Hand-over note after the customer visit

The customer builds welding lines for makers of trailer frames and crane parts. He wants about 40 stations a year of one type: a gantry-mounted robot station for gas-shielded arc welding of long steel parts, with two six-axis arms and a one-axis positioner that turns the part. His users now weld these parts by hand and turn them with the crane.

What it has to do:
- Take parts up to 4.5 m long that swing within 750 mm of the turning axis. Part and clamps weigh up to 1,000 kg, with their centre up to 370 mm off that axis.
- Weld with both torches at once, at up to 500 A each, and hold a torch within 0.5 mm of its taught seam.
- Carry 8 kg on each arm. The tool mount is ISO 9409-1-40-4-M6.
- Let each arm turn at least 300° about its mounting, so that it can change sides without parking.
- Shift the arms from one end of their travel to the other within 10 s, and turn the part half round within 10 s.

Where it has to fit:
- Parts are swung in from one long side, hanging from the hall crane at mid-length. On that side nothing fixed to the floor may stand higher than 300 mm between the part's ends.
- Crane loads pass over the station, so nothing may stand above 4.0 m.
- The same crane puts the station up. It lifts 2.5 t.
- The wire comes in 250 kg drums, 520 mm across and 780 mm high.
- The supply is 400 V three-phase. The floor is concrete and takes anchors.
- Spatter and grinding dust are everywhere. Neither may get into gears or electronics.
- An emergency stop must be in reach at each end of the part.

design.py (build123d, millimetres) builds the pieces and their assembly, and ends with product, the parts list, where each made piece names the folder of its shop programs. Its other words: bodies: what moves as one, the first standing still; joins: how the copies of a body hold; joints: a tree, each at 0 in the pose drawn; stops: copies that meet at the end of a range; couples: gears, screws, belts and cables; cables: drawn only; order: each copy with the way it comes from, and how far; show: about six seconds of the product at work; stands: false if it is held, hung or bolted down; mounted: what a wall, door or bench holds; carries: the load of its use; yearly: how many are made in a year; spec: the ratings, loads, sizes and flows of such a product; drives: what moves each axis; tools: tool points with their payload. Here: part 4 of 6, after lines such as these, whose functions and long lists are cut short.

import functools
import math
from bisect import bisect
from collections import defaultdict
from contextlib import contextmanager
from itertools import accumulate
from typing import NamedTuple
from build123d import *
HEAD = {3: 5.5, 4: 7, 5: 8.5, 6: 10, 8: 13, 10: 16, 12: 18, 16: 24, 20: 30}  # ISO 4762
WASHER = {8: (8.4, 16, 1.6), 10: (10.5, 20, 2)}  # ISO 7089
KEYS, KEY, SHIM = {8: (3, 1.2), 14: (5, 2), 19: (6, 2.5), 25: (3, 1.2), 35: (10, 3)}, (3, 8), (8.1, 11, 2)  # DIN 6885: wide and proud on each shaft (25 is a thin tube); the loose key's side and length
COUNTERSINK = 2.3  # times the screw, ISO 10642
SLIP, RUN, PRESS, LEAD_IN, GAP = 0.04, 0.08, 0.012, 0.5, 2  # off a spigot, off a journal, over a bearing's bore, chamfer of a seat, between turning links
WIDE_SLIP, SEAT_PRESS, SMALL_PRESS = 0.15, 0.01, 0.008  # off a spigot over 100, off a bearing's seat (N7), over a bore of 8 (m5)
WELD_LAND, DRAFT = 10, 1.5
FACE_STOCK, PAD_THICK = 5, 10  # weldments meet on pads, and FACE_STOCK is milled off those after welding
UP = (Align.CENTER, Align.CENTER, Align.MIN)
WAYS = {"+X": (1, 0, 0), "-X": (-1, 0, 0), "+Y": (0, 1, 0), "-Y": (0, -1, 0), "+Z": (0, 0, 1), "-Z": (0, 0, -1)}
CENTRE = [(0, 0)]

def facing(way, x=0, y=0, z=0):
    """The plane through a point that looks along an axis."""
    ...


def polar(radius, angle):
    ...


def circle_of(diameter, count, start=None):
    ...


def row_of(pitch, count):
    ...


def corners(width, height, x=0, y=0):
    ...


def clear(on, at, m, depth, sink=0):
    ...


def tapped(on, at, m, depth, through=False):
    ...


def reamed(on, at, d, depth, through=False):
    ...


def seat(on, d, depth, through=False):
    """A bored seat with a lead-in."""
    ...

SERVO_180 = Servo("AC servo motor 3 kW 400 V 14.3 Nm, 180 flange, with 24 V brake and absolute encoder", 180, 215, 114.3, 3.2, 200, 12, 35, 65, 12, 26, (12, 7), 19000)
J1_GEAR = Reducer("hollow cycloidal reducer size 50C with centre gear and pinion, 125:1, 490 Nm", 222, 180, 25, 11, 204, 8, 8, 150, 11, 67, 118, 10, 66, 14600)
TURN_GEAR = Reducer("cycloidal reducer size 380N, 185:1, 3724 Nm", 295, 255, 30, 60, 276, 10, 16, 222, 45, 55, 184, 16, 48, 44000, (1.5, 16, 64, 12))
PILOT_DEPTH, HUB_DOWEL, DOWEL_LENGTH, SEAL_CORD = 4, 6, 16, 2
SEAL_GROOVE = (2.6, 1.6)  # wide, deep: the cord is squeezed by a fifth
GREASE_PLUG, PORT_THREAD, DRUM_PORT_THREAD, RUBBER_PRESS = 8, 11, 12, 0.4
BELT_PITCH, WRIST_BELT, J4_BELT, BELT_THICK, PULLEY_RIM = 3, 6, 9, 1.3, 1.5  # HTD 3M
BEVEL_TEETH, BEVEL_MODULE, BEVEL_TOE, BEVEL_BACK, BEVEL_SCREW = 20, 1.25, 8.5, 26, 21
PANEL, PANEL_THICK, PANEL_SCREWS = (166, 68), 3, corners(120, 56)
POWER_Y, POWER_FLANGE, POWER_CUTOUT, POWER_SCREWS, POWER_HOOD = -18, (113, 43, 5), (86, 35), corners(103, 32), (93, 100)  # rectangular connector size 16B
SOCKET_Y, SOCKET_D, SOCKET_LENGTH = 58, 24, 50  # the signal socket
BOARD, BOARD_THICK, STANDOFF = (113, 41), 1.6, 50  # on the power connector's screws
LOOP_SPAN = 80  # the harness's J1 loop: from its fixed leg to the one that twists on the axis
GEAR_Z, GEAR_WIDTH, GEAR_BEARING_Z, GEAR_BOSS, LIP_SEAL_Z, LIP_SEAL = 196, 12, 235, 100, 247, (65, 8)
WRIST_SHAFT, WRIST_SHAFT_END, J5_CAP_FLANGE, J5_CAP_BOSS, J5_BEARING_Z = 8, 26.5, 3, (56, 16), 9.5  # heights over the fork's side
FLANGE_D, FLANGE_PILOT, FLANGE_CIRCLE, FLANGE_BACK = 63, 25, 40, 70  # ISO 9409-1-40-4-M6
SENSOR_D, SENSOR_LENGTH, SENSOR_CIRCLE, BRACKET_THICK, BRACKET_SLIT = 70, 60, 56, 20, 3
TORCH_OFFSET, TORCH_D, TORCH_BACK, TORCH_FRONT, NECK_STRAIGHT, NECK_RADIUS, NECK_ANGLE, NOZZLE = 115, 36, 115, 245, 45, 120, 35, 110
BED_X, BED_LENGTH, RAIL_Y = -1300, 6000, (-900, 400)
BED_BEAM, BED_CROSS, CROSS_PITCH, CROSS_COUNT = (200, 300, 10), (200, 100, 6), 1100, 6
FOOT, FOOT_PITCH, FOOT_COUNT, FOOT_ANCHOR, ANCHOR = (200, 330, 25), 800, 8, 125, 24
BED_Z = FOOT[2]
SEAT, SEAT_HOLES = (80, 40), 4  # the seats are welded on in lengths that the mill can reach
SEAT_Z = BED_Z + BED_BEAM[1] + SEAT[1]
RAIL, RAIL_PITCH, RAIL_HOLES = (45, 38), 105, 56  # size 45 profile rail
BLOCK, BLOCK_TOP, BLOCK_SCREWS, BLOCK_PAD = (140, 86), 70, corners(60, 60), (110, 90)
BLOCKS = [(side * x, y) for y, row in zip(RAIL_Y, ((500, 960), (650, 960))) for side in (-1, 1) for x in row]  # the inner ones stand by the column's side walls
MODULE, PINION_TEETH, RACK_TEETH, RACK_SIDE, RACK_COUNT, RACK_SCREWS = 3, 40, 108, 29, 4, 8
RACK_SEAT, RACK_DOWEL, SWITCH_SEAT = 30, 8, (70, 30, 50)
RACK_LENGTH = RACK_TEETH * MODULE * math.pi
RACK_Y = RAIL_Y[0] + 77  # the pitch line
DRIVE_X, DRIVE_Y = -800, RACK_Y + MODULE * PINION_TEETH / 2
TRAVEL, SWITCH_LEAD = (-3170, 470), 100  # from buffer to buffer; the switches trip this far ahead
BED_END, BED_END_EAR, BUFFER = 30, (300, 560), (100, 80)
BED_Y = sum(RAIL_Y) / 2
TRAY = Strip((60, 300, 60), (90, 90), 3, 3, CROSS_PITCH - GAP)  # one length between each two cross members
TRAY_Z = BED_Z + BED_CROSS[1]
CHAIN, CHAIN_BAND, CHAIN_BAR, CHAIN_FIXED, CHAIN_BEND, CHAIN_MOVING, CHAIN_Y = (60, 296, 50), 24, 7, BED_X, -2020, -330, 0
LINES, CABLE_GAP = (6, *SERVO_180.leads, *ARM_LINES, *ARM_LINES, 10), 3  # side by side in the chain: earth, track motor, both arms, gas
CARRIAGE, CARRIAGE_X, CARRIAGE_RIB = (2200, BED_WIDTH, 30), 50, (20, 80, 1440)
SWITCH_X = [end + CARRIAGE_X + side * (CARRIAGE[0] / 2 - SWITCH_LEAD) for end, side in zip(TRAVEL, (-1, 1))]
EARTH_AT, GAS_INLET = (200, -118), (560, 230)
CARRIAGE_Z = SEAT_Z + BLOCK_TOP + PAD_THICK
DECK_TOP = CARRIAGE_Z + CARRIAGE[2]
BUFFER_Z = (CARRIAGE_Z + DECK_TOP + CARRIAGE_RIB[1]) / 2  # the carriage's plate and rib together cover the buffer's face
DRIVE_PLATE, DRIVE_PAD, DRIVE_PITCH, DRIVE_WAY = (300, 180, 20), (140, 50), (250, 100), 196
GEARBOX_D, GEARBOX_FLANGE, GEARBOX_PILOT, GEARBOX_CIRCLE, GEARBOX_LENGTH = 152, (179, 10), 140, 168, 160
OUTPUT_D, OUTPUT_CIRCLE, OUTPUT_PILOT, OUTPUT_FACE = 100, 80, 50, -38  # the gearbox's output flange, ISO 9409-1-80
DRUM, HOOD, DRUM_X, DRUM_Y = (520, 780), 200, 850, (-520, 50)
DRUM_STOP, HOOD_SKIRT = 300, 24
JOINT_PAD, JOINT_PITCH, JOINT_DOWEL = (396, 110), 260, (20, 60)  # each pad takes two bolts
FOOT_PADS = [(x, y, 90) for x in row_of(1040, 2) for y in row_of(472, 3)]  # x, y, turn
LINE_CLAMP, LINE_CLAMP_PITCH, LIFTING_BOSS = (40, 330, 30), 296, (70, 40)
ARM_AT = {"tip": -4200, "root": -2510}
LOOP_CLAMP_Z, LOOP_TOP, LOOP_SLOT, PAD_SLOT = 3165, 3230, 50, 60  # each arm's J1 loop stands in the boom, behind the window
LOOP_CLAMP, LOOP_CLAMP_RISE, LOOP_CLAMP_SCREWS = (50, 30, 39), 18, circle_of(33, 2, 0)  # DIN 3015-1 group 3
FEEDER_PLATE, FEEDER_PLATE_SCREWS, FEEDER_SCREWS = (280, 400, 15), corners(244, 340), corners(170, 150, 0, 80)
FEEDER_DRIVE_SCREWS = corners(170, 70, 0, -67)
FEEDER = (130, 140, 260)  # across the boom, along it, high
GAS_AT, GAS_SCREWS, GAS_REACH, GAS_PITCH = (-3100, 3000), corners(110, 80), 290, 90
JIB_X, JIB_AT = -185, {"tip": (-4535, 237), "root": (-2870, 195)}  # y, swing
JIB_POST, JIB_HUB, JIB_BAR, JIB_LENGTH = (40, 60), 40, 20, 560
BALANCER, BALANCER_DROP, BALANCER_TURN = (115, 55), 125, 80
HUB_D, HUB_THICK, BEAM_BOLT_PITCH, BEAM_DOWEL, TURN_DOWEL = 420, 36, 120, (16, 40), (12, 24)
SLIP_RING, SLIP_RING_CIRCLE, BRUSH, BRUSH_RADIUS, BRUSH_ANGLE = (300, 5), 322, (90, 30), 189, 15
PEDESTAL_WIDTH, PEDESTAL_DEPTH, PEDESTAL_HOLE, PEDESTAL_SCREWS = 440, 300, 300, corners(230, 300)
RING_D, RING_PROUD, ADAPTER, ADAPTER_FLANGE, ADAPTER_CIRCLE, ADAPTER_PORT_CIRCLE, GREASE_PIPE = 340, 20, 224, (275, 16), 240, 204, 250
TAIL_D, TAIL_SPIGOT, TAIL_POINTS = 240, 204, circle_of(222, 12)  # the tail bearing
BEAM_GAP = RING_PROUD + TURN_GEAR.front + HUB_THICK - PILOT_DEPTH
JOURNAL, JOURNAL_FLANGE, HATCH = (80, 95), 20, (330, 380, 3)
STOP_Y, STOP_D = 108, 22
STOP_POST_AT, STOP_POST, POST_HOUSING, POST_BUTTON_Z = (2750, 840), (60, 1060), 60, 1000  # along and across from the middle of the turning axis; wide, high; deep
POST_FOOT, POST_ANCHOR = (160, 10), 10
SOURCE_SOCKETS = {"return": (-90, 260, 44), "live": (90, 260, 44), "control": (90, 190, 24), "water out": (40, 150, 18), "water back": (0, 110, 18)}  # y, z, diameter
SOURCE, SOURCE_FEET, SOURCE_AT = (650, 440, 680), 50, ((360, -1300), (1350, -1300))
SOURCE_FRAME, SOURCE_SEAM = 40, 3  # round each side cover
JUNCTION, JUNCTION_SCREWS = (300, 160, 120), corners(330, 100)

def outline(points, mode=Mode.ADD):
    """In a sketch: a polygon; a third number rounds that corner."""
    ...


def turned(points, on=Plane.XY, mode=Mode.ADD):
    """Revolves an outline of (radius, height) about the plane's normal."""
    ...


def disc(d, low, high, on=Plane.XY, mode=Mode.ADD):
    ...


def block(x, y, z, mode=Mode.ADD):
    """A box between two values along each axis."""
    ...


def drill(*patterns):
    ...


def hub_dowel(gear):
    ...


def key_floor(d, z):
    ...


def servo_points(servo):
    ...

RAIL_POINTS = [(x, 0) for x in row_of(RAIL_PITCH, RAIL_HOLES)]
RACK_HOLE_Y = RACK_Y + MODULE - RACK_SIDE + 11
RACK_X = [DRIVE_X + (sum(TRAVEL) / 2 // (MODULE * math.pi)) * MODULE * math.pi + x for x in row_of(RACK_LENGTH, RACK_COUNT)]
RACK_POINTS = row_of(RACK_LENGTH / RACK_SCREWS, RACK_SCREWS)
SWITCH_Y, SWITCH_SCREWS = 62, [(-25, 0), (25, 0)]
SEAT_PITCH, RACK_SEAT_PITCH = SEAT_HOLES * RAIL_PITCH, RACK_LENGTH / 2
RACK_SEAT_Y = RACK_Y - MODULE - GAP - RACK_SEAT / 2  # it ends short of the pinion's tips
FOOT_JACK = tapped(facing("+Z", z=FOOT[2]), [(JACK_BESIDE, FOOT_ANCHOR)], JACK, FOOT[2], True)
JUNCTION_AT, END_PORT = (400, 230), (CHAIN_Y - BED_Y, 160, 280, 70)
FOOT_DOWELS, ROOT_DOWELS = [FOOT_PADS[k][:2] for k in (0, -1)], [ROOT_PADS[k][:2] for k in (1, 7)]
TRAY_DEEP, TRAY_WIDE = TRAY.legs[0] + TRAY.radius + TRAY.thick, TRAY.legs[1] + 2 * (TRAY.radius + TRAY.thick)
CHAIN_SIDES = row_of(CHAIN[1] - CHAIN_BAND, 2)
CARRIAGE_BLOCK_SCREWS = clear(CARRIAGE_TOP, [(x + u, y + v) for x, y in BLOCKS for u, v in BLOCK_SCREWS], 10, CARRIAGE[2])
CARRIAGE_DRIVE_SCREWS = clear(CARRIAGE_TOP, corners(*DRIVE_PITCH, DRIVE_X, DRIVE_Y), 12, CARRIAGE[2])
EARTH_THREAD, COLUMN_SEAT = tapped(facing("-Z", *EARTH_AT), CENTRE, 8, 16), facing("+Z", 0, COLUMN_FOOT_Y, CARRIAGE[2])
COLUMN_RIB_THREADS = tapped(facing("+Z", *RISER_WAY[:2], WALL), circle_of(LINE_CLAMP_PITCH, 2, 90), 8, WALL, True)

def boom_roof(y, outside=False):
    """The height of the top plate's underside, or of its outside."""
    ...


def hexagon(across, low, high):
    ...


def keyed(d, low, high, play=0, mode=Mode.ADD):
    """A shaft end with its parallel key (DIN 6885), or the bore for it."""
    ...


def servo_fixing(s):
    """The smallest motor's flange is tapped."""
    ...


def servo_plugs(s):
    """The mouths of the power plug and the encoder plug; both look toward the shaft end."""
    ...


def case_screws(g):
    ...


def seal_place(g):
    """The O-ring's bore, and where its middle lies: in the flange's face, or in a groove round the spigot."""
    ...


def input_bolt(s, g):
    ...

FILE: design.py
# ================================================================ bought: belts and gears
def pulley_radius(teeth):
    return teeth * BELT_PITCH / 2 / math.pi - 0.38


def hub_thread(radius, bore, z):
    """For a set screw that bears on the key, and keeps the hub from sliding."""
    return tapped(facing("+X", radius, 0, z), CENTRE, 3, radius - bore / 2 - KEYS[bore][1] + 0.5, True)


def pulley_thread(teeth, bore):
    return hub_thread(pulley_radius(teeth), bore, 0)


def pulley(teeth, bore, width):
    """The belt's middle is z = 0."""
    r, half = pulley_radius(teeth), width / 2 + PULLEY_RIM
    with BuildPart() as wheel:
        with BuildSketch():
            Circle(r)
            with PolarLocations(r - 0.4, teeth):
                Rectangle(1.6, 1.6, mode=Mode.SUBTRACT)
        extrude(amount=half, both=True)
        for z in (-half, half - 1):
            disc(2 * r + 4, z, z + 1)
        keyed(bore, -half, half, SLIP / 2, Mode.SUBTRACT)
        drill(pulley_thread(teeth, bore))
    return wheel.part


def belt(teeth, other_teeth, span, width):
    """Round a pulley at the origin and one at span along x."""
    a, b, low = pulley_radius(teeth), pulley_radius(other_teeth), -width / 2
    lean = math.degrees(math.acos((a - b) / span))
    with BuildPart() as band:
        for grow, mode in ((BELT_THICK, Mode.ADD), (0, Mode.SUBTRACT)):
            with BuildSketch(Plane.XY.offset(low)):
                for x, r in ((0, a), (span, b)):
                    with Locations((x, 0)):
                        Circle(r + grow)
                outline([(x + polar(r + grow, lean)[0], side * polar(r + grow, lean)[1]) for x, r, side in ((0, a, 1), (span, b, 1), (span, b, -1), (0, a, -1))])
            extrude(amount=width, mode=mode)
    return band.part


BEVEL_THREAD = hub_thread(WRIST_SHAFT / 2 + 5, WRIST_SHAFT, BEVEL_SCREW)


def involute_flank(module, teeth, thinner, tip=1):
    """The radius, and the angle from the tooth's middle, at points from its root to its tip."""
    pitch = module * teeth / 2
    base, root = pitch * math.cos(math.radians(20)), pitch - 1.25 * module
    involute = lambda r: math.degrees(math.sqrt((r / base) ** 2 - 1) - math.acos(base / r))
    radii = (root, base, *(pitch + module * f for f in (-0.6, -0.3, 0, 0.3, 0.6, tip)))
    return [(r, 90 / teeth - math.degrees(thinner / pitch) + involute(pitch) - involute(max(r, base))) for r in radii]

def bevel_gear():
    """Mitre gear with its apex at the origin; each gap is drawn on the back cone, and tapers toward the apex."""
    r, toe, hub, tip, teeth = BEVEL_MODULE * BEVEL_TEETH / 2, BEVEL_TOE, WRIST_SHAFT / 2 + 5, BEVEL_MODULE / math.sqrt(2), BEVEL_TEETH * math.sqrt(2)
    flank = involute_flank(BEVEL_MODULE, teeth, SLIP / 2, 1.2)
    with BuildPart(mode=Mode.PRIVATE) as gap:
        for size in (0.55, 1.1):
            with BuildSketch(Plane((0, 0, 2 * r * size), (1, 0, -1), (1, 0, 1))):
                outline([polar(radius * size, side * (180 / teeth - angle)) for side in (-1, 1) for radius, angle in flank[::-side]])
        loft(ruled=True)
    with BuildPart() as gear:
        turned([(0, toe + 1), (toe - 1, toe + 1), (toe + tip * toe / r, toe - tip * toe / r), (r + tip, r - tip), (r - 2, r + 2), (hub, r + 2), (hub, BEVEL_BACK), (0, BEVEL_BACK)])
        with PolarLocations(0, BEVEL_TEETH):
            add(gap.part, mode=Mode.SUBTRACT)
        keyed(WRIST_SHAFT, toe, BEVEL_BACK, SLIP / 2, Mode.SUBTRACT)
        drill(BEVEL_THREAD)
    return gear.part


RAIL_SCREWS = clear(facing("+Z", z=RAIL[1]), RAIL_POINTS, 12, RAIL[1], 17)
BLOCK_THREADS = tapped(facing("+Z", z=BLOCK_TOP), BLOCK_SCREWS, 10, 17)
RACK_FIXING = clear(facing("+Z", z=RACK_SIDE), [(x, RACK_HOLE_Y - RACK_Y) for x in RACK_POINTS], 8, RACK_SIDE, 9)
RACK_DOWELS = reamed(RACK_FIXING.on, [(x, RACK_HOLE_Y - RACK_Y) for x in row_of(RACK_SEAT_PITCH, 2)], RACK_DOWEL, RACK_SIDE, True)


def rail_section(play=0, mode=Mode.ADD):
    half, top = RAIL[0] / 2 + play, RAIL[1] + play
    side = [(half, 0), (half, 12), (half - 5, 17), (half - 5, 23 - play), (half, 28 - play), (half, top - 3), (half - 3, top)]
    outline(side + [(-y, z) for y, z in side[::-1]], mode)


def guide_rail():
    with BuildPart() as rail:
        with BuildSketch(Plane.YZ):
            rail_section()
        extrude(amount=RAIL_PITCH * RAIL_HOLES / 2, both=True)
        drill(RAIL_SCREWS)
    return rail.part


def guide_block():
    with BuildPart() as body:
        with BuildSketch(Plane.YZ):
            outline([(-BLOCK[1] / 2, 9.5), (BLOCK[1] / 2, 9.5), (BLOCK[1] / 2, BLOCK_TOP, 2), (-BLOCK[1] / 2, BLOCK_TOP, 2)])
            rail_section(SLIP, Mode.SUBTRACT)
        extrude(amount=BLOCK[0] / 2, both=True)
        disc(8, 0, 12, facing("+X", BLOCK[0] / 2, 0, BLOCK_TOP - 14))  # grease nipple
        drill(BLOCK_THREADS)
    return body.part


def rack():
    """Its pitch line is y = 0; it begins and ends in the middle of a gap."""
    pitch, lean, back = MODULE * math.pi, math.tan(math.radians(20)), MODULE - RACK_SIDE
    flank = [(pitch / 4 - 0.08 - y * lean, y) for y in (-1.25 * MODULE, MODULE)]
    teeth = [(x + side * u, y) for x in row_of(pitch, RACK_TEETH) for side in (-1, 1) for u, y in flank[::-side]]
    with BuildPart() as bar:
        with BuildSketch():
            outline([(-RACK_LENGTH / 2, back), (-RACK_LENGTH / 2, flank[0][1]), *teeth, (RACK_LENGTH / 2, flank[0][1]), (RACK_LENGTH / 2, back)])
        extrude(amount=RACK_SIDE)
        drill(RACK_FIXING, RACK_DOWELS)
    return bar.part


PINION_WIDTH = 31
PINION_SCREWS = clear(facing("-Z"), circle_of(OUTPUT_CIRCLE, 12), 8, PINION_WIDTH, 9)


def pinion():
    """Bolted to the gearbox's output flange. Involute teeth; one points along -y."""
    flank = involute_flank(MODULE, PINION_TEETH, RUN)
    with BuildPart() as gear:
        with BuildSketch():
            outline([polar(r, 360 * k / PINION_TEETH - 90 + side * angle) for k in range(PINION_TEETH) for side in (-1, 1) for r, angle in flank[::-side]])
        extrude(amount=PINION_WIDTH)
        disc(OUTPUT_PILOT - SLIP / 2, PINION_WIDTH, PINION_WIDTH + PILOT_DEPTH)
        drill(PINION_SCREWS)
    return gear.part


GEARBOX_SCREWS = clear(facing("+Z", z=GEARBOX_FLANGE[1]), circle_of(GEARBOX_CIRCLE, 12), 6, GEARBOX_FLANGE[1])
GEARBOX_THREADS = tapped(facing("+Z", z=GEARBOX_LENGTH), servo_points(SERVO_180), SERVO_180.m, 25, True)
OUTPUT_THREADS = tapped(facing("-Z", z=OUTPUT_FACE), PINION_SCREWS.at, 8, 15)
GEARBOX_CARRIER, GEARBOX_STAGE = 120, 70


def gearbox_case():
    with BuildPart() as case:
        disc(GEARBOX_PILOT - SLIP, -10, 0)
        disc(GEARBOX_PILOT - 10, OUTPUT_FACE + 7, 0)
        disc(GEARBOX_FLANGE[0], 0, GEARBOX_FLANGE[1])
        disc(GEARBOX_D, 0, GEARBOX_LENGTH)
        with BuildSketch(Plane.XY.offset(GEARBOX_LENGTH)):
            RectangleRounded(SERVO_180.side, SERVO_180.side, 18)
        extrude(amount=-25)
        disc(OUTPUT_D + RUN, OUTPUT_FACE, 0, mode=Mode.SUBTRACT)
        disc(GEARBOX_CARRIER + RUN, -RUN / 2, GEARBOX_STAGE + 0.5, mode=Mode.SUBTRACT)
        disc(60 + RUN, GEARBOX_STAGE, GEARBOX_LENGTH, mode=Mode.SUBTRACT)
        disc(80 + RUN, GEARBOX_LENGTH - 60 - RUN / 2, GEARBOX_LENGTH - 45 + RUN / 2, mode=Mode.SUBTRACT)
        disc(SERVO_180.pilot, GEARBOX_LENGTH - PILOT_DEPTH, GEARBOX_LENGTH, mode=Mode.SUBTRACT)
        drill(GEARBOX_SCREWS, GEARBOX_THREADS)
    return case.part


def gearbox_output():
    with BuildPart() as carrier:
        disc(GEARBOX_CARRIER, 0, GEARBOX_STAGE)
        disc(OUTPUT_D, OUTPUT_FACE, 0)
        disc(20 + RUN, GEARBOX_STAGE - 40, GEARBOX_STAGE, mode=Mode.SUBTRACT)
        drill(seat(OUTPUT_THREADS.on, OUTPUT_PILOT, PILOT_DEPTH + 2), OUTPUT_THREADS)
    return carrier.part


def gearbox_input():
    """Sun gear with its clamping hub; it lies as the motor does."""
    with BuildPart() as sun:
        disc(60, PILOT_DEPTH + 1, GEARBOX_LENGTH - GEARBOX_STAGE - 1)
        disc(80, 45, 60)
        disc(20, SERVO_180.shaft_length + 5, GEARBOX_LENGTH - GEARBOX_STAGE + 38)
        keyed(SERVO_180.shaft, PILOT_DEPTH + 1, SERVO_180.shaft_length, SLIP, Mode.SUBTRACT)
    return sun.part


TAIL_FLANGE, TAIL_RING, TAIL_COLLAR = 18, 110, 32
TAIL_SCREWS = clear(facing("+Z", z=TAIL_FLANGE), TAIL_POINTS, 8, TAIL_FLANGE)
TAIL_SET_SCREW = tapped(facing("+X", TAIL_RING / 2, 0, TAIL_COLLAR - 7), CENTRE, 8, (TAIL_RING - JOURNAL[0]) / 2 + 1, True)


def tail_bearing(inner):
    with BuildPart() as body:
        if inner:
            disc(TAIL_RING, -25, TAIL_COLLAR)
            disc(TAIL_RING + 30, -18, 10)
            Hole(JOURNAL[0] / 2)
            drill(TAIL_SET_SCREW)
        else:
            disc(TAIL_SPIGOT - WIDE_SLIP, -25, 0)
            disc(TAIL_D, 0, TAIL_FLANGE)
            Hole((TAIL_RING + RUN) / 2)
            disc(TAIL_RING + 30 + RUN, -18 - RUN, 10 + RUN, mode=Mode.SUBTRACT)
            drill(TAIL_SCREWS)
    return body.part


# ================================================================ bought: welding gear and electrics
SENSOR_SCREWS = clear(facing("+Z", z=SENSOR_LENGTH), circle_of(FLANGE_CIRCLE, 4), 6, SENSOR_LENGTH, SENSOR_LENGTH - 10)
SENSOR_THREADS = tapped(facing("+Z", z=SENSOR_LENGTH), circle_of(SENSOR_CIRCLE, 4, 0), 5, 13)


def collision_sensor():
    r = SENSOR_D / 2
    with BuildPart() as sensor:
        turned([(0, -4), (FLANGE_PILOT / 2 - SLIP / 2, -4), (FLANGE_PILOT / 2 - SLIP / 2, 0), (r - 3, 0), (r, 3), (r, 30), (r - 4, 33), (r - 4, 39), (r, 42), (r, SENSOR_LENGTH), (0, SENSOR_LENGTH)])
        drill(SENSOR_SCREWS, SENSOR_THREADS, reamed(facing("-Z"), [(FLANGE_CIRCLE / 2, 0)], HUB_DOWEL, DOWEL_LENGTH / 2))
    return sensor.part


def torch_body():
    r = TORCH_D / 2
    with BuildPart() as body:
        turned([(0, TORCH_BACK), (r - 4, TORCH_BACK), (r, TORCH_BACK + 10), (r, TORCH_FRONT - 20), (r - 6, TORCH_FRONT), (0, TORCH_FRONT)], facing("+X"))
    return body.part


def torch_neck():
    """Swan neck, gas nozzle and contact tip."""
    with BuildPart() as neck:
        with BuildLine(Plane.XZ) as path:
            straight = Line((TORCH_FRONT, 0), (TORCH_FRONT + NECK_STRAIGHT, 0))
            bend = JernArc(straight @ 1, (1, 0), NECK_RADIUS, NECK_ANGLE)
        with BuildSketch(Plane.YZ.offset(TORCH_FRONT)):
            Circle(9)
        sweep(path=path.line)
        end = Plane((TORCH_FRONT + NECK_STRAIGHT + polar(NECK_RADIUS, NECK_ANGLE)[1], 0, NECK_RADIUS - polar(NECK_RADIUS, NECK_ANGLE)[0]), (0, 1, 0), (polar(1, NECK_ANGLE)[0], 0, polar(1, NECK_ANGLE)[1]))
        turned([(0, 0), (9, 0), (9, 30), (13, 34), (13, NOZZLE - 25), (9, NOZZLE), (7.5, NOZZLE), (7.5, NOZZLE - 20), (3, NOZZLE - 20), (2, NOZZLE + 2), (0, NOZZLE + 2)], end)
    return neck.part


FEEDER_FIXING, FEEDER_DRIVE_FIXING = (clear(facing("+Z", z=6), points, 6, 6) for points in (FEEDER_SCREWS, FEEDER_DRIVE_SCREWS))


def wire_feeder():
    """Its back is z = 0, and y is up: the wire comes in at the top."""
    deep, wide, high = FEEDER
    with BuildPart() as feeder:
        block((-95, 95), (-10, 170), (0, 6))
        block((-wide / 2, wide / 2), (0, high), (0, deep))
        fillet(feeder.edges().filter_by(Axis.Y).group_by(Axis.Z)[-1], 14)
        block((-wide / 2 + 16, wide / 2 - 16), (30, high - 30), (deep, deep + 8))  # door
        disc(24, high, high + 30, facing("+Y", z=deep / 2))
        drill(FEEDER_FIXING)
    return feeder.part


def feeder_drive():
    deep = FEEDER[0]
    with BuildPart() as drive:
        block((-95, 95), (-112, -22), (0, 6))
        block((-60, 60), (-110, -12), (0, deep - 10))
        disc(20, 0, 12, facing("-Y", z=deep / 2))
        disc(80, deep - 10, deep + 40, facing("+Z", y=-60))
        disc(44, 110, 170, facing("-Y", z=deep / 2))
        drill(FEEDER_DRIVE_FIXING)
    return drive.part


GAS_FIXING = clear(facing("+Z", z=5), GAS_SCREWS, 8, 5)
GAS_PLACES = [(0, -GAS_REACH / 2 - 10 - z) for z in row_of(GAS_PITCH, 3)]
GAS_THREADS = tapped(facing("+Y", y=25), GAS_PLACES, 20, 20)


def gas_manifold():
    """It stands out from its foot along z, and y is up; the filter bowls hang under it."""
    with BuildPart() as unit:
        block((-70, 70), (-55, 55), (0, 5))
        block((-30, 30), (-25, 25), (5, GAS_REACH))
        for k, (_, v) in enumerate(GAS_PLACES):
            disc(50, 30, 50, facing("+X", z=-v))  # gauge
            if k:
                turned([(0, -165), (22, -165), (38, -140, 20), (38, -25), (0, -25)], facing("+Y", z=-v))
        drill(GAS_FIXING, GAS_THREADS)
    return unit.part


def gas_regulator():
    with BuildPart() as regulator:
        turned([(0, -16), (10, -16), (10, 0), (40, 0), (40, 50, 8), (25, 57), (23, 90, 6), (0, 90)])
    return regulator.part


def balancer():
    """It hangs by its stud, whose shoulder is z = 0."""
    d, wide = BALANCER
    with BuildPart() as body:
        with BuildSketch(Plane.XZ):
            with Locations((0, -BALANCER_DROP)):
                Circle(d / 2)
            outline([(-12, -35), (-0.4 * d, 0.3 * d - BALANCER_DROP), (-0.4 * d, -0.3 * d - BALANCER_DROP), (-14, -BALANCER_DROP - d / 2 - 25),
                     (14, -BALANCER_DROP - d / 2 - 25), (0.4 * d, -0.3 * d - BALANCER_DROP), (0.4 * d, 0.3 * d - BALANCER_DROP), (12, -35)])
        extrude(amount=wide / 2 - 10, both=True)
        turned([(0, -wide / 2), (d / 2 - 4, -wide / 2, 9), (d / 2 - 4, wide / 2, 9), (0, wide / 2)], facing("+Y", z=-BALANCER_DROP))
        disc(16, -40, 0)
        disc(8, 0, JIB_BAR + 11)
    return body.part


def wire_drum():
    r, high = DRUM[0] / 2, DRUM[1]
    with BuildPart() as drum:
        turned([(0, 0), (r, 0), (r, 25), (r - 5, 28), (r - 5, high - 28), (r, high - 25), (r, high), (0, high)])
    return drum.part


def drum_hood():
    """Its skirt laps the drum's rim."""
    r = DRUM[0] / 2 + 1
    with BuildPart() as hood:
        turned([(0, 0), (r, 0), (r, -HOOD_SKIRT), (r + 3, -HOOD_SKIRT), (r + 3, 25), (25, HOOD), (0, HOOD)])
    return hood.part


def welding_source():
    wide, deep, high = SOURCE
    with BuildPart() as source:
        with Locations((0, 0, SOURCE_FEET)):
            Box(wide, deep, high, align=UP)
        fillet(source.edges().filter_by(Axis.X), 15)
        with Locations(*corners(wide - 90, deep - 90)):
            Cylinder(28, SOURCE_FEET, align=UP)
        with Locations(*[(wide / 2, 0, z + 300) for z in row_of(30, 9)]):
            Box(12, deep - 140, 12, mode=Mode.SUBTRACT)  # vents
        block((-wide / 2, -wide / 2 + 6), (-150, 150), (high - 190, high), Mode.SUBTRACT)  # control panel
        for y, z, d in SOURCE_SOCKETS.values():
            disc(d, 0, 25, facing("-X", -wide / 2, y, z))
        cover = (wide - 2 * SOURCE_FRAME, high - 2 * SOURCE_FRAME)
        sides = [facing(way, 0, y, SOURCE_FEET + high / 2) for way, y in (("-Y", -deep / 2), ("+Y", deep / 2))]
        with BuildSketch(*sides):  # the side covers' seams
            Rectangle(*(size + 2 * SOURCE_SEAM for size in cover))
            Rectangle(*cover, mode=Mode.SUBTRACT)
        extrude(amount=-SOURCE_SEAM, mode=Mode.SUBTRACT)
        with BuildSketch(*sides), Locations(*corners(*(size - SOURCE_FRAME for size in cover))):  # their screw heads
            Circle(HEAD[8] / 2)
        extrude(amount=SOURCE_SEAM)
    return source.part


def gas_coupling():
    """The shop's gas line plugs onto its nipple; its hose tail looks along -x."""
    with BuildPart() as coupling:
        turned([(0, -16), (6, -16), (6, 0), (7, 0), (7, 50), (5, 52), (5, 62), (0, 62)])
        hexagon(22, 0, 36)
        disc(12, 0, 30, facing("-X", z=22))
    return coupling.part


LUG_SCREW = clear(facing("+Z", z=2), CENTRE, 8, 2)


def earth_lug():
    with BuildPart() as lug:
        block((-20, 9), (-8, 8), (0, 2))
        disc(10, 18, 40, facing("-X", z=5.5))
        drill(LUG_SCREW)
    return lug.part


def buffer():
    with BuildPart() as body:
        turned([(0, -BED_END), (6, -BED_END), (6, 0), (BUFFER[0] / 2, 0), (BUFFER[0] / 2, BUFFER[1], 15), (0, BUFFER[1])])
    return body.part


SWITCH_FIXING = clear(facing("+Z", z=10), SWITCH_SCREWS, 5, 10)


def limit_switch():
    with BuildPart() as switch:
        Box(66, 24, 10, align=UP)
        Box(34, 24, BLOCK_TOP - 5, align=UP)
        drill(SWITCH_FIXING)
    return switch.part


JUNCTION_FIXING = clear(facing("+Z", z=4), JUNCTION_SCREWS, 6, 4)


def junction_box():
    wide, high, deep = JUNCTION
    with BuildPart() as box:
        Box(wide, high, deep, align=UP)
        fillet(box.edges().filter_by(Axis.Z), 8)
        Box(wide + 50, high - 40, 4, align=UP)
        with Locations(*[(x, -40, deep) for x in row_of(45, 5)]):
            Cylinder(18, 14, align=UP)  # round sockets: single motors and signals
        with Locations(*[(x, 35, deep) for x in row_of(140, 2)]):
            Box(*POWER_FLANGE[:2], 29, align=UP)  # rectangular ones: an arm's six motors
        drill(JUNCTION_FIXING)
    return box.part


def stop_button():
    with BuildPart() as button:
        turned([(0, -40), (STOP_D / 2, -40), (STOP_D / 2, 0), (30, 0), (30, 3), (14, 3), (14, 20), (20, 20), (20, 32, 8), (0, 32)])
    return button.part


POST_FIXING = clear(facing("+Z", z=POST_FOOT[1]), corners(110, 110), POST_ANCHOR, POST_FOOT[1])


def stop_post():
    """Its housing looks along -y; the lead comes out behind, over the foot."""
    (side, high), (foot, thick) = STOP_POST, POST_FOOT
    with BuildPart() as post:
        Box(foot, foot, thick, align=UP)
        Box(side, side, high, align=UP)
        block((-40, 40), (-side / 2 - POST_HOUSING, 0), (POST_BUTTON_Z - 60, high))
        drill(POST_FIXING)
    return post.part


def stop_post_button():
    with BuildPart() as button:
        turned([(0, 0), (14, 0), (14, 20), (20, 20), (20, 32, 8), (0, 32)], facing("-Y", 0, -STOP_POST[0] / 2 - POST_HOUSING, POST_BUTTON_Z))
    return button.part


def post_anchor():
    with BuildPart() as stud:
        disc(20, 0, 2)
        hexagon(16, 2, 10)
        disc(POST_ANCHOR, -POST_FOOT[1], 14)
    return stud.part


BRUSH_FIXING = clear(facing("+Z", z=8), PEDESTAL_SCREWS[:2], 8, 8)


def earth_brush():
    """Two spring-loaded blocks, one for each welding return, bear flat on the slip ring; it lies as the pedestal's wall does."""
    track = BEAM_GAP - HUB_THICK - SLIP_RING[1]
    with BuildPart() as brush:
        block((-130, 130), (-235, -138), (0, 8))
        block((-90, 90), (-235, -190), (0, track - 8))
        disc(RING_D + 16, 0, 8, mode=Mode.SUBTRACT)
        with Locations(*[Rot(Z=side * BRUSH_ANGLE) * Pos(0, -BRUSH_RADIUS, track - 40) for side in (-1, 1)]):
            Box(BRUSH[0] + 8, BRUSH[1] + 8, 32, align=UP)
            Box(*BRUSH, 40, align=UP)
        drill(BRUSH_FIXING)
    return brush.part


def panel_socket():
    with BuildPart() as socket:
        turned([(0, -PANEL_THICK - 10), (SOCKET_D / 2, -PANEL_THICK - 10), (SOCKET_D / 2, 0), (15, 0), (15, 4), (13, 4), (13, 14), (15, 14), (15, 34), (11, SOCKET_LENGTH), (0, SOCKET_LENGTH)])
    return socket.part


POWER_FIXING = clear(facing("+Z", z=POWER_FLANGE[2]), POWER_SCREWS, 4, POWER_FLANGE[2])


def power_connector():
    """Bulkhead housing with its insert and locking levers, and the hood with its gland."""
    (length, high), wide = POWER_HOOD, POWER_FLANGE[1]
    with BuildPart() as connector:
        for size, top in ((POWER_FLANGE[:2], POWER_FLANGE[2]), ((length, wide), high - 20), ([side - 2 for side in POWER_CUTOUT], -15)):
            with BuildSketch():
                RectangleRounded(*size, 4)
            extrude(amount=top)
        with Locations(*[(x, 0, 26) for x in row_of(56, 2)]):
            Box(22, wide + 8, 18)
        hexagon(36, high - 20, high - 8)
        disc(32, high - 8, high)
        drill(POWER_FIXING)
    return connector.part


def lock_nut(d):
    with BuildPart() as body:
        hexagon(d + 3, 0, 4)
        Hole(d / 2)
    return body.part


def standoff():
    with BuildPart() as body:
        hexagon(7, 0, STANDOFF)
        Hole(2)
    return body.part


CHAIN_SCREWS = clear(facing("+Z", z=CHAIN[2]), [(0, y) for y in CHAIN_SIDES], 6, CHAIN[2], 40)


def chain_bracket():
    length, wide, high = CHAIN
    with BuildPart() as bracket:
        Box(*CHAIN, align=UP)
        with Locations((0, 0, high / 2)):
            Box(length, wide - 2 * CHAIN_BAND, high - 2 * CHAIN_BAR, mode=Mode.SUBTRACT)
        drill(CHAIN_SCREWS)
    return bracket.part


CHAIN_LOW, CHAIN_HIGH = TRAY_Z + TRAY.thick + CHAIN[2] / 2, CARRIAGE_Z - CHAIN[2] / 2
BEND_LINKS, LOW_LINKS, HIGH_LINKS = 7, 7, 1
CHAIN_RADIUS = (CHAIN_HIGH - CHAIN_LOW) / 2
LANES = [edge - d / 2 - CHAIN[1] / 2 + CHAIN_BAND for d, edge in zip(LINES, accumulate(d + CABLE_GAP for d in LINES))]


def energy_chain():
    pitch, wide, high = CHAIN
    with BuildPart() as chain:
        for y in CHAIN_SIDES:
            turned(corners(high, CHAIN_BAND, CHAIN_RADIUS, y), facing("+Y"))
        split(bisect_by=Plane.YZ, keep=Keep.BOTTOM)
        with Locations(*[Rot(Y=turn) * Pos(r - CHAIN_RADIUS, 0) for turn in row_of(180 / BEND_LINKS, BEND_LINKS) for r in row_of(high - CHAIN_BAR - 2, 2)]):
            Box(CHAIN_BAR, wide - CHAIN_BAND, CHAIN_BAND)  # cross bars
        for z, links in ((-CHAIN_RADIUS, LOW_LINKS), (CHAIN_RADIUS, HIGH_LINKS)):
            with Locations(*[(links * pitch / 2, y, z) for y in CHAIN_SIDES]):
                Box(links * pitch, CHAIN_BAND, high)
            with Locations(*[(pitch * (k + 0.5), 0, z + r) for k in range(links) for r in row_of(high - CHAIN_BAR - 2, 2)]):
                Box(CHAIN_BAND, wide - CHAIN_BAND, CHAIN_BAR)
    return chain.part


LINE_CLAMP_SCREWS = clear(facing("+Z", z=LINE_CLAMP[2]), COLUMN_RIB_THREADS.at, 8, LINE_CLAMP[2])


def line_clamp():
    """Grips the lines that rise to the boom."""
    with BuildPart() as clamp:
        Box(*LINE_CLAMP, align=UP)
        for d, y in zip(LINES[3:], LANES[3:]):
            with Locations((0, y)):
                Hole((d - RUBBER_PRESS) / 2)
        drill(LINE_CLAMP_SCREWS)
    return clamp.part


# ================================================================ putting it together
PLACES, BODIES, JOINTS, COUPLES, DRIVES, TOOLS, JOINS, CABLES, MOUNTED = defaultdict(list), defaultdict(list), [], [], [], [], [], [], []
STEPS, STOPS = [[]], []


def xyz(vector):
    return [round(v, 4) + 0 for v in vector]


class Link:
    """A frame on one of the bodies."""

    def __init__(self, body, place=Location()):
        self.body, self.place = body, place

    def at(self, *moves):
        place = self.place
        for move in moves:
            place = place * (move.location if isinstance(move, Plane) else move)
        return Link(self.body, place)

    def point(self, x=0, y=0, z=0):
        return (self.place * Pos(x, y, z)).position

    def way(self, way):
        return self.point(*WAYS.get(way, way)) - self.point()

    def node(self, x=0, y=0, z=0):
        return self.body, self.point(x, y, z)

    def add(self, piece):
        PLACES[piece].append(self.place)
        BODIES[self.body].append(f"{piece}-{len(PLACES[piece])}")
        return BODIES[self.body][-1]

    def put(self, names, way, travel):
        STEPS[-1].append({"put": [names] if isinstance(names, str) else list(names), **({"from": xyz(self.way(way)), "travel": travel} if STEPS[-1] else {})})
        return names

    def fit(self, piece, way="+Z", travel=600):
        return self.put(self.add(piece), way, travel)

    def screw(self, holes, length, kind="Screw", travel=None):
        face = self.at(holes.on)
        down = holes.sink + (COUNTERSINK / 2 - 1.12) * holes.m * (holes.kind == "countersunk")
        return face.put([face.at(Pos(*p, -down)).add(f"{kind} M{holes.m}x{length}") for p in holes.at], "+Z", travel or length + holes.sink + 20)

    def lock(self, thread, length, travel=20):
        """A set screw whose tip bears on the shaft."""
        return self.at(thread.on, Pos(0, 0, length - thread.depth + 0.5)).fit(f"Set screw M{thread.m}x{length}", travel=travel)

    def hinge(self, name, at=Location(), axis="+Z", angle=0, limits=None, body=None, **more):
        here = self.at(at)
        JOINTS.append({"name": name, "type": "hinge", "on": self.body, "moves": body or name, "at": xyz(here.point()), "axis": xyz(here.way(axis)),
                       **({"range": [v - angle for v in limits]} if limits else {}), **more})
        return Link(body or name, here.place * Location((0, 0, 0), WAYS[axis], angle))


@contextmanager
def aside(name, link, way, travel):
    """What is put in here is built aside, and then comes to its place as one."""
    STEPS.append([])
    yield
    steps = STEPS.pop()
    STEPS[-1].append({"group": name, "steps": steps})
    link.put("@" + name, way, travel)


def join(kind, piece, *others):
    JOINS.extend([piece, other, kind] for other in others)
    return piece


def geared(follows, drive, ratio, between):
    COUPLES.append({"follows": follows.body, "drive": drive, "ratio": ratio, "between": between, "unit": True})


def belted(follows, drive, between, band):
    COUPLES.append({"follows": follows.body, "drive": drive.body, "between": between, "belt": band})


def fit_servo(name, s, flange, rated, peak, speed, angle=0, **more):
    """Puts the motor of that joint at a flange frame, and gives its rotor's link."""
    rotor = flange.hinge(f"{name} rotor", angle=angle)
    parts = [link.add(f"Servo {s.side}{s.stack} {part}") for link, part in ((flange, "stator"), (rotor, "rotor"), (flange, "brake"), (flange, "encoder"))]
    flange.put(parts, "-Z", 200)
    DRIVES.append({"joint": name, "by": parts[:2], "rated": rated, "peak": peak, "speed": speed, "brake": True, **more})
    return rotor


def fit_geared_servo(name, s, g, flange, piece, rating, bolt, screw):
    if g is not TURN_GEAR:
        fit_o_ring(flange.at(Rot(X=180)), s.pilot)
    with aside(f"{name} motor", flange, "-Z", 400):
        rotor = fit_servo(name, s, flange, *rating)
        gear = rotor.fit(piece, travel=100)
        rotor.screw(input_bolt(s, g), bolt)
    flange.screw(servo_fixing(s), screw, travel=s.length + 40)
    return rotor, gear


def reducer_parts(name, case, output, *more):
    return case.put([case.add(f"{name} reducer case"), output.add(f"{name} reducer output"), *(link.add(piece) for link, piece in more)], "+Z", 200)


def fit_reducer(name, g, case, output, screw, *more):
    if seal_place(g):
        with aside(f"{case.body} reducer", case, "+Z", 200):
            parts = reducer_parts(name, case, output, *more)
            case.at(Pos(0, 0, seal_place(g)[1])).fit(f"{name} O-ring", "-Z", 40)
            if g is J1_GEAR:
                fit_bearing("6813", more[0][0].at(Pos(0, 0, GEAR_BEARING_Z)), case, parts[2])
    else:
        parts = reducer_parts(name, case, output, *more)
    case.screw(case_screws(g), screw, travel=100)
    return parts


def fit_dowel(g, output, hub):
    return join("press", output.at(Pos(*hub_dowel(g)[0], g.front - DOWEL_LENGTH / 2)).fit("Diamond pin 6x16", travel=40), hub)


def fit_key(link, floor, shaft):
    join("press", link.at(floor).fit("Key", travel=15), shaft)


def fit_bevel_gear(apex, shaft):
    """The shim behind it sets its cone distance."""
    apex.at(Pos(0, 0, BEVEL_BACK)).fit("Shim", "-Z", 40)
    fit_key(apex, key_floor(WRIST_SHAFT, BEVEL_SCREW), shaft)
    gear = apex.fit("Bevel gear", "-Z", 40)
    apex.lock(BEVEL_THREAD, 4)
    return gear


def fit_spacer(face, piece, servo):
    fit_o_ring(face, servo.pilot)
    face.fit(piece, travel=150)


def fit_pulley(link, teeth, bore, travel=60):
    wheel = link.fit(f"Pulley {teeth}", travel=travel)
    link.lock(pulley_thread(teeth, bore), 4)
    return wheel


def fit_belt(link, piece):
    STEPS[-1].append({"put": [link.add(piece)], "in_place": "wound"})
    return STEPS[-1][-1]["put"][0]


def fit_o_ring(face, bore):
    face.at(Pos(0, 0, -SEAL_GROOVE[1] / 2)).fit(f"O-ring {bore}", travel=150)


def fit_plugs(link, ports):
    for h in ports:
        if h.kind == "tapped":
            link.at(h.on, Pos(0, 0, -0.5)).fit("Grease plug", travel=20)


def fit_jacks(links, holes):
    links[0].put([link.at(holes.on, Pos(*p)).add("Levelling screw") for link in links for p in holes.at], "+Z", 40)


def fit_hub_screws(link, holes, length):
    """Washers spread their heads' load on the aluminium."""
    face = link.at(holes.on)
    face.put([face.at(Pos(*p)).add(f"Washer M{holes.m}") for p in holes.at], "+Z", 120)
    link.screw(holes._replace(on=holes.on.offset(WASHER[holes.m][2])), length, travel=120)


def fit_grommet(link, hole, wall):
    join("press", link.fit(f"Grommet {hole}", travel=40), wall)


def weld_pads(face, pads, plate, under=False):
    """The pads of a bolted joint, on a plate's face or under it."""
    join("weld", plate, *face.put([face.at(Pos(x, y), Rot(Z=turn), Rot(X=180 * under)).add("Joint pad") for x, y, turn in pads], "-Z" if under else "+Z", 60))


def fit_joint_dowels(face, points, plate):
    join("press", plate, *face.put([face.at(Pos(*p, PAD_THICK - JOINT_DOWEL[1] / 2)).add("Dowel 20x60") for p in points], "+Z", 80))


def bearing(size, inner, outer):
    return [inner.add(f"Bearing {size} inner ring"), outer.add(f"Bearing {size} outer ring")]


def fit_bearing(size, journal, housing, shaft, way="+Z"):
    """Presses it on its shaft, and gives its outer ring."""
    inner, outer = journal.put(bearing(size, journal, Link(housing.body, journal.place)), way, 60)
    join("press", inner, shaft)
    return outer


# ---------------------------------------------------------------- cable runs
def spread(nodes, u, v=0):
    """The same run, moved sideways in its bundle."""
    ways = [(b[1] - a[1]).normalized() for a, b in zip(nodes, nodes[1:])]
    side = ways[0].cross(Vector(0, 0, 1) if abs(ways[0].Z) < 0.9 else Vector(1, 0, 0)).normalized()
    offset, out = side * u + side.cross(ways[0]) * v, []
    for a, b, (body, point) in zip(ways[:1] + ways, ways + ways[-1:], nodes):
        offset -= a * (offset.dot(a + b) / (1 + a.dot(b)))
        out.append((body, point + offset))
        offset -= b * offset.dot(b)
    return out


def loose(node):
    """A node that only sets the direction of a free loop."""
    return None, node[1]


def smooth(nodes):
    """The direction of one smooth curve at each node but the first and the last, unless the node has its own."""
    return [(*b, ((b[1] - a[1]).normalized() + (c[1] - b[1]).normalized()).normalized())[:3] for a, b, c in zip(nodes, nodes[1:], nodes[2:])]


def lay(d, nodes, finish="black rubber", radius=None, hangs=()):
    """Straight runs with rounded corners. hangs: the nodes of a free loop after them; the last two lie on the line of its plug."""
    radius, legs = radius or 4 * d, [b[1] - a[1] for a, b in zip(nodes, nodes[1:])]
    ways = [leg.normalized() for leg in legs]
    through = [(*nodes[0], ways[0])]
    for (body, point), a, b, before, after in zip(nodes[1:], ways, ways[1:], legs, legs[1:]):
        back = min(radius * math.tan(math.radians(a.get_angle(b) / 2)), *((0.9 if leg is legs[0] or leg is legs[-1] else 0.49) * leg.length for leg in (before, after)))
        if body:
            through += [(body, point - a * back, a), (body, point + b * back, b)] if back > 1.5 else [(body, point, (a + b).normalized())]
    through.append((*nodes[-1], ways[-1]))
    if hangs:
        through += [*smooth([nodes[-1], *hangs[:-1]]), *((*node, (hangs[-1][1] - hangs[-2][1]).normalized()) for node in hangs[-2:])]
    CABLES.append({"d": d, "finish": finish, "through": [[body, xyz(p), xyz(way)] for body, p, way in through]})


def plug_end(s, flange, k, lead, radial=False):
    """The last two nodes of a lead: into the plug's mouth, or into its top."""
    x, y, z = servo_plugs(s)[k]
    if radial:
        return [flange.node(x + s.plug / 2 + out, y, z - 0.075 * s.length) for out in (lead, 0)]
    return [flange.node(x, y, z + out) for out in (lead, 0)]


LEAD_COLOURS = ("orange rubber", "green rubber")
BOX_Y = BED_Y - JUNCTION_AT[0] + JUNCTION[0] / 2  # the side of the track's junction box that the cables leave

# ---------------------------------------------------------------- track, carriage, column, boom
def build_track(floor, carriage, bend):
    bed, top = floor.at(Pos(BED_X, BED_Y)), BED_Z + BED_BEAM[1]
    front, rear = (floor.at(Pos(BED_X, y)) for y in RAIL_Y)
    beams, all_feet = [], []
    for line, turn in ((front, 180), (rear, 0)):
        feet = [line.at(Pos(x, 0), Rot(Z=turn), Pos(0, 20)) for x in row_of(FOOT_PITCH, FOOT_COUNT)]
        MOUNTED.extend(floor.put([foot.add("Bed foot") for foot in feet], "+Z", 100))
        beams.append(join("weld", line.at(Pos(0, 0, BED_Z + BED_BEAM[1] / 2)).fit("Bed beam"), *MOUNTED[-FOOT_COUNT:]))
        all_feet += feet
    members = floor.put([bed.at(Pos(x, 0, BED_Z + BED_CROSS[1] / 2), Rot(Z=90)).add("Bed cross member") for x in row_of(CROSS_PITCH, CROSS_COUNT)], "+Z", 500)
    for beam, line, name in zip(beams, (front, rear), ("Front rail seat", "Rear rail seat")):
        join("weld", beam, *members, *floor.put([line.at(Pos(x, 0, top)).add(name) for x in row_of(SEAT_PITCH, RAIL_HOLES // SEAT_HOLES)], "+Z", 200))
    join("weld", beams[0], *floor.put([floor.at(Pos(x + u, RACK_SEAT_Y, top)).add("Rack seat") for x in RACK_X for u, _ in RACK_DOWELS.at], "+Z", 200))
    join("weld", beams[1], *floor.put([floor.at(Pos(x, RAIL_Y[1] + SWITCH_Y, top)).add("Switch seat") for x in SWITCH_X], "+Z", 200))
    ends = [bed.at(Rot(Z=turn), facing("+X", BED_LENGTH / 2)) for turn in (0, 180)]
    for end in ends:
        join("weld", end.fit("Bed end", travel=100), *beams)
    for k, x in enumerate(row_of(CROSS_PITCH, CROSS_COUNT - 1)):
        join("weld", floor.at(Plane((BED_X + x, CHAIN_Y - TRAY_WIDE / 2, TRAY_Z + TRAY_DEEP), (0, 0, -1), (0, 1, 0))).fit("Cable tray", "-X"), *members[k:k + 2])
    fit_jacks(all_feet, FOOT_JACK)
    MOUNTED.extend(floor.put([foot.at(Pos(0, FOOT_ANCHOR, FOOT[2])).add("Anchor") for foot in all_feet], "+Z", 600))

    for line, y in zip((front, rear), RAIL_Y):
        rail = line.at(Pos(0, 0, SEAT_Z))
        rail.fit("Guide rail", travel=300)
        rail.screw(RAIL_SCREWS, 40)
        rail.put([carriage.at(Pos(x, y, SEAT_Z)).add("Guide block") for x, row in BLOCKS if row == y], "+X", 2900)
    racks = []
    for x in RACK_X:
        bar = floor.at(Pos(x, RACK_Y, SEAT_Z))
        racks.append(bar.fit("Rack", "+Y", 100))
        bar.screw(RACK_FIXING, 35)
        join("press", racks[-1], *bar.put([bar.at(Pos(*p, -12)).add("Dowel 8x40") for p in RACK_DOWELS.at], "+Z", 60))
    box = ends[0].at(Pos(-JUNCTION_AT[0], JUNCTION_AT[1], BED_END))
    box.fit("Junction box", travel=200)
    box.screw(JUNCTION_FIXING, 20, travel=150)
    ends[0].at(Pos(*GAS_INLET, BED_END)).fit("Gas coupling", travel=40)
    for k, (end, x) in enumerate(zip(ends, SWITCH_X)):
        end.at(Pos(0, BUFFER_Z), Rot(X=180)).fit("Buffer", travel=60)
        switch = floor.at(Pos(x, RAIL_Y[1] + SWITCH_Y, top + SWITCH_SEAT[2]))
        switch.fit("Limit switch", travel=200)
        switch.screw(SWITCH_FIXING, 20, travel=100)
        y, z, end_x = RAIL_Y[1] + 130 + 8 * k, 280 + 10 * k, BED_FRONT + BED_END + 40
        lay(5, [switch.node(0, 12, 30), floor.node(x, y, switch.point().Z + 30), floor.node(x, y, z), floor.node(end_x, y, z), floor.node(end_x, BOX_Y, z)], "grey rubber")
    bracket = floor.at(Pos(CHAIN_FIXED, CHAIN_Y, TRAY_Z + TRAY.thick))
    bracket.fit("Chain bracket")
    bracket.screw(CHAIN_SCREWS, 20)
    bracket.put([bracket.at(Pos(0, y, -TRAY.thick), Rot(X=180)).add("Nut M6") for y in CHAIN_SIDES], "-Z", 40)
    bend.at(Pos(CHAIN_BEND, CHAIN_Y, CHAIN_LOW + CHAIN_RADIUS)).fit("Energy chain")
    JOINTS.append({"name": bend.body, "type": "slide", "on": floor.body, "moves": bend.body, "at": [CHAIN_BEND, CHAIN_Y, CHAIN_LOW], "axis": [1, 0, 0], "range": [end / 2 for end in TRAVEL], "lifts_off": True})
    COUPLES.append({"follows": bend.body, "drive": "track", "ratio": 0.5, "cable": True})  # the chain lies in its tray, and its upper run rolls the bend along at half the carriage's speed

    deck = carriage.at(Pos(0, 0, CARRIAGE_Z))
    with aside("carriage", floor, "+Z", 400):
        plate = deck.fit("Carriage plate")
        join("weld", plate, *floor.put([carriage.at(Pos(CARRIAGE_X + side * (CARRIAGE[0] - CARRIAGE_RIB[0] - WELD_LAND) / 2, BED_Y, DECK_TOP)).add("Carriage rib") for side in (-1, 1)], "+Z", 200))
        stops = row_of(DRUM_Y[1] - DRUM_Y[0], len(DRUM_Y) + 1)
        join("weld", plate, *floor.put([carriage.at(Pos(DRUM_X, sum(DRUM_Y) / 2 + y, DECK_TOP), Rot(Z=90)).add("Drum stop") for y in stops], "+Z", 200))
        pads = [deck.at(Pos(*p), Rot(X=180)).add("Block pad") for p in BLOCKS]
        pads += [deck.at(Pos(DRIVE_X + x, DRIVE_Y), Rot(Z=90), Rot(X=180)).add("Drive pad") for x in row_of(DRIVE_PITCH[0], 2)]
        join("weld", plate, *floor.put(pads, "-Z", 60))
        weld_pads(deck.at(COLUMN_SEAT), FOOT_PADS, plate)
        fit_joint_dowels(deck.at(COLUMN_SEAT), FOOT_DOWELS, plate)
        gearbox = deck.at(Pos(DRIVE_X, DRIVE_Y, -PAD_THICK))
        gearbox.at(Pos(0, 0, -DRIVE_PLATE[2])).fit("Drive plate", "-Z", 100)
        deck.screw(CARRIAGE_DRIVE_SCREWS, 60)
        deck.at(EARTH_THREAD.on).fit("Earth lug", travel=60)
        deck.at(EARTH_THREAD.on).screw(LUG_SCREW, 14)
        bracket = deck.at(Pos(CHAIN_MOVING, CHAIN_Y), Rot(X=180))
        bracket.fit("Chain bracket", travel=100)
        bracket.screw(CHAIN_SCREWS, 20)
    deck.screw(CARRIAGE_BLOCK_SCREWS, 55, travel=150)
    JOINTS.append({"name": "track", "type": "slide", "on": floor.body, "moves": carriage.body, "at": [0, RAIL_Y[0], SEAT_Z + RAIL[1] / 2], "axis": [1, 0, 0], "range": list(TRAVEL)})
    STOPS.extend({"joint": "track", "at": at, "between": [plate, f"Buffer-{k}"]} for k, at in zip((2, 1), TRAVEL))

    flange, shaft = gearbox.at(Pos(0, 0, GEARBOX_LENGTH), Rot(Z=90), Rot(X=180)), gearbox.hinge("track pinion")
    with aside("track gearbox", floor, "+Z", 400):
        _, output, sun = floor.put([gearbox.add("Track gearbox case"), shaft.add("Track gearbox output"), Link("track rotor", flange.place).add("Track gearbox input")], "+Z", 300)
        wheel = shaft.at(Pos(0, 0, OUTPUT_FACE - PINION_WIDTH))
        gear = wheel.fit("Pinion", "-Z", 100)
        wheel.screw(PINION_SCREWS, 35)
    for x, y in GEARBOX_SCREWS.at:
        STEPS[-1].append({"put": [gearbox.at(GEARBOX_SCREWS.on, Pos(x, y)).add("Screw M6x25")], "path": [[0, 0, 80], xyz((x, y, 0)), [0, 0, 400]]})
    rotor = fit_servo("track", SERVO_180, flange, 5500, 12000, 500)
    flange.screw(servo_fixing(SERVO_180), 40, travel=260)
    geared(shaft, "track", -360 / (math.pi * MODULE * PINION_TEETH), [gear, racks[-1]])
    geared(rotor, shaft.body, -25, [sun, output])
    return flange


def jib_foot(carriage, tag):
    return carriage.at(Pos(JIB_X, JIB_AT[tag][0], boom_roof(JIB_AT[tag][0], True)))


def loop_clamp_seats(carriage, tag):
    return [carriage.at(facing("+X", -LOOP_CLAMP_RISE, ARM_AT[tag] - y, LOOP_CLAMP_Z)) for y in (0, LOOP_SPAN)]
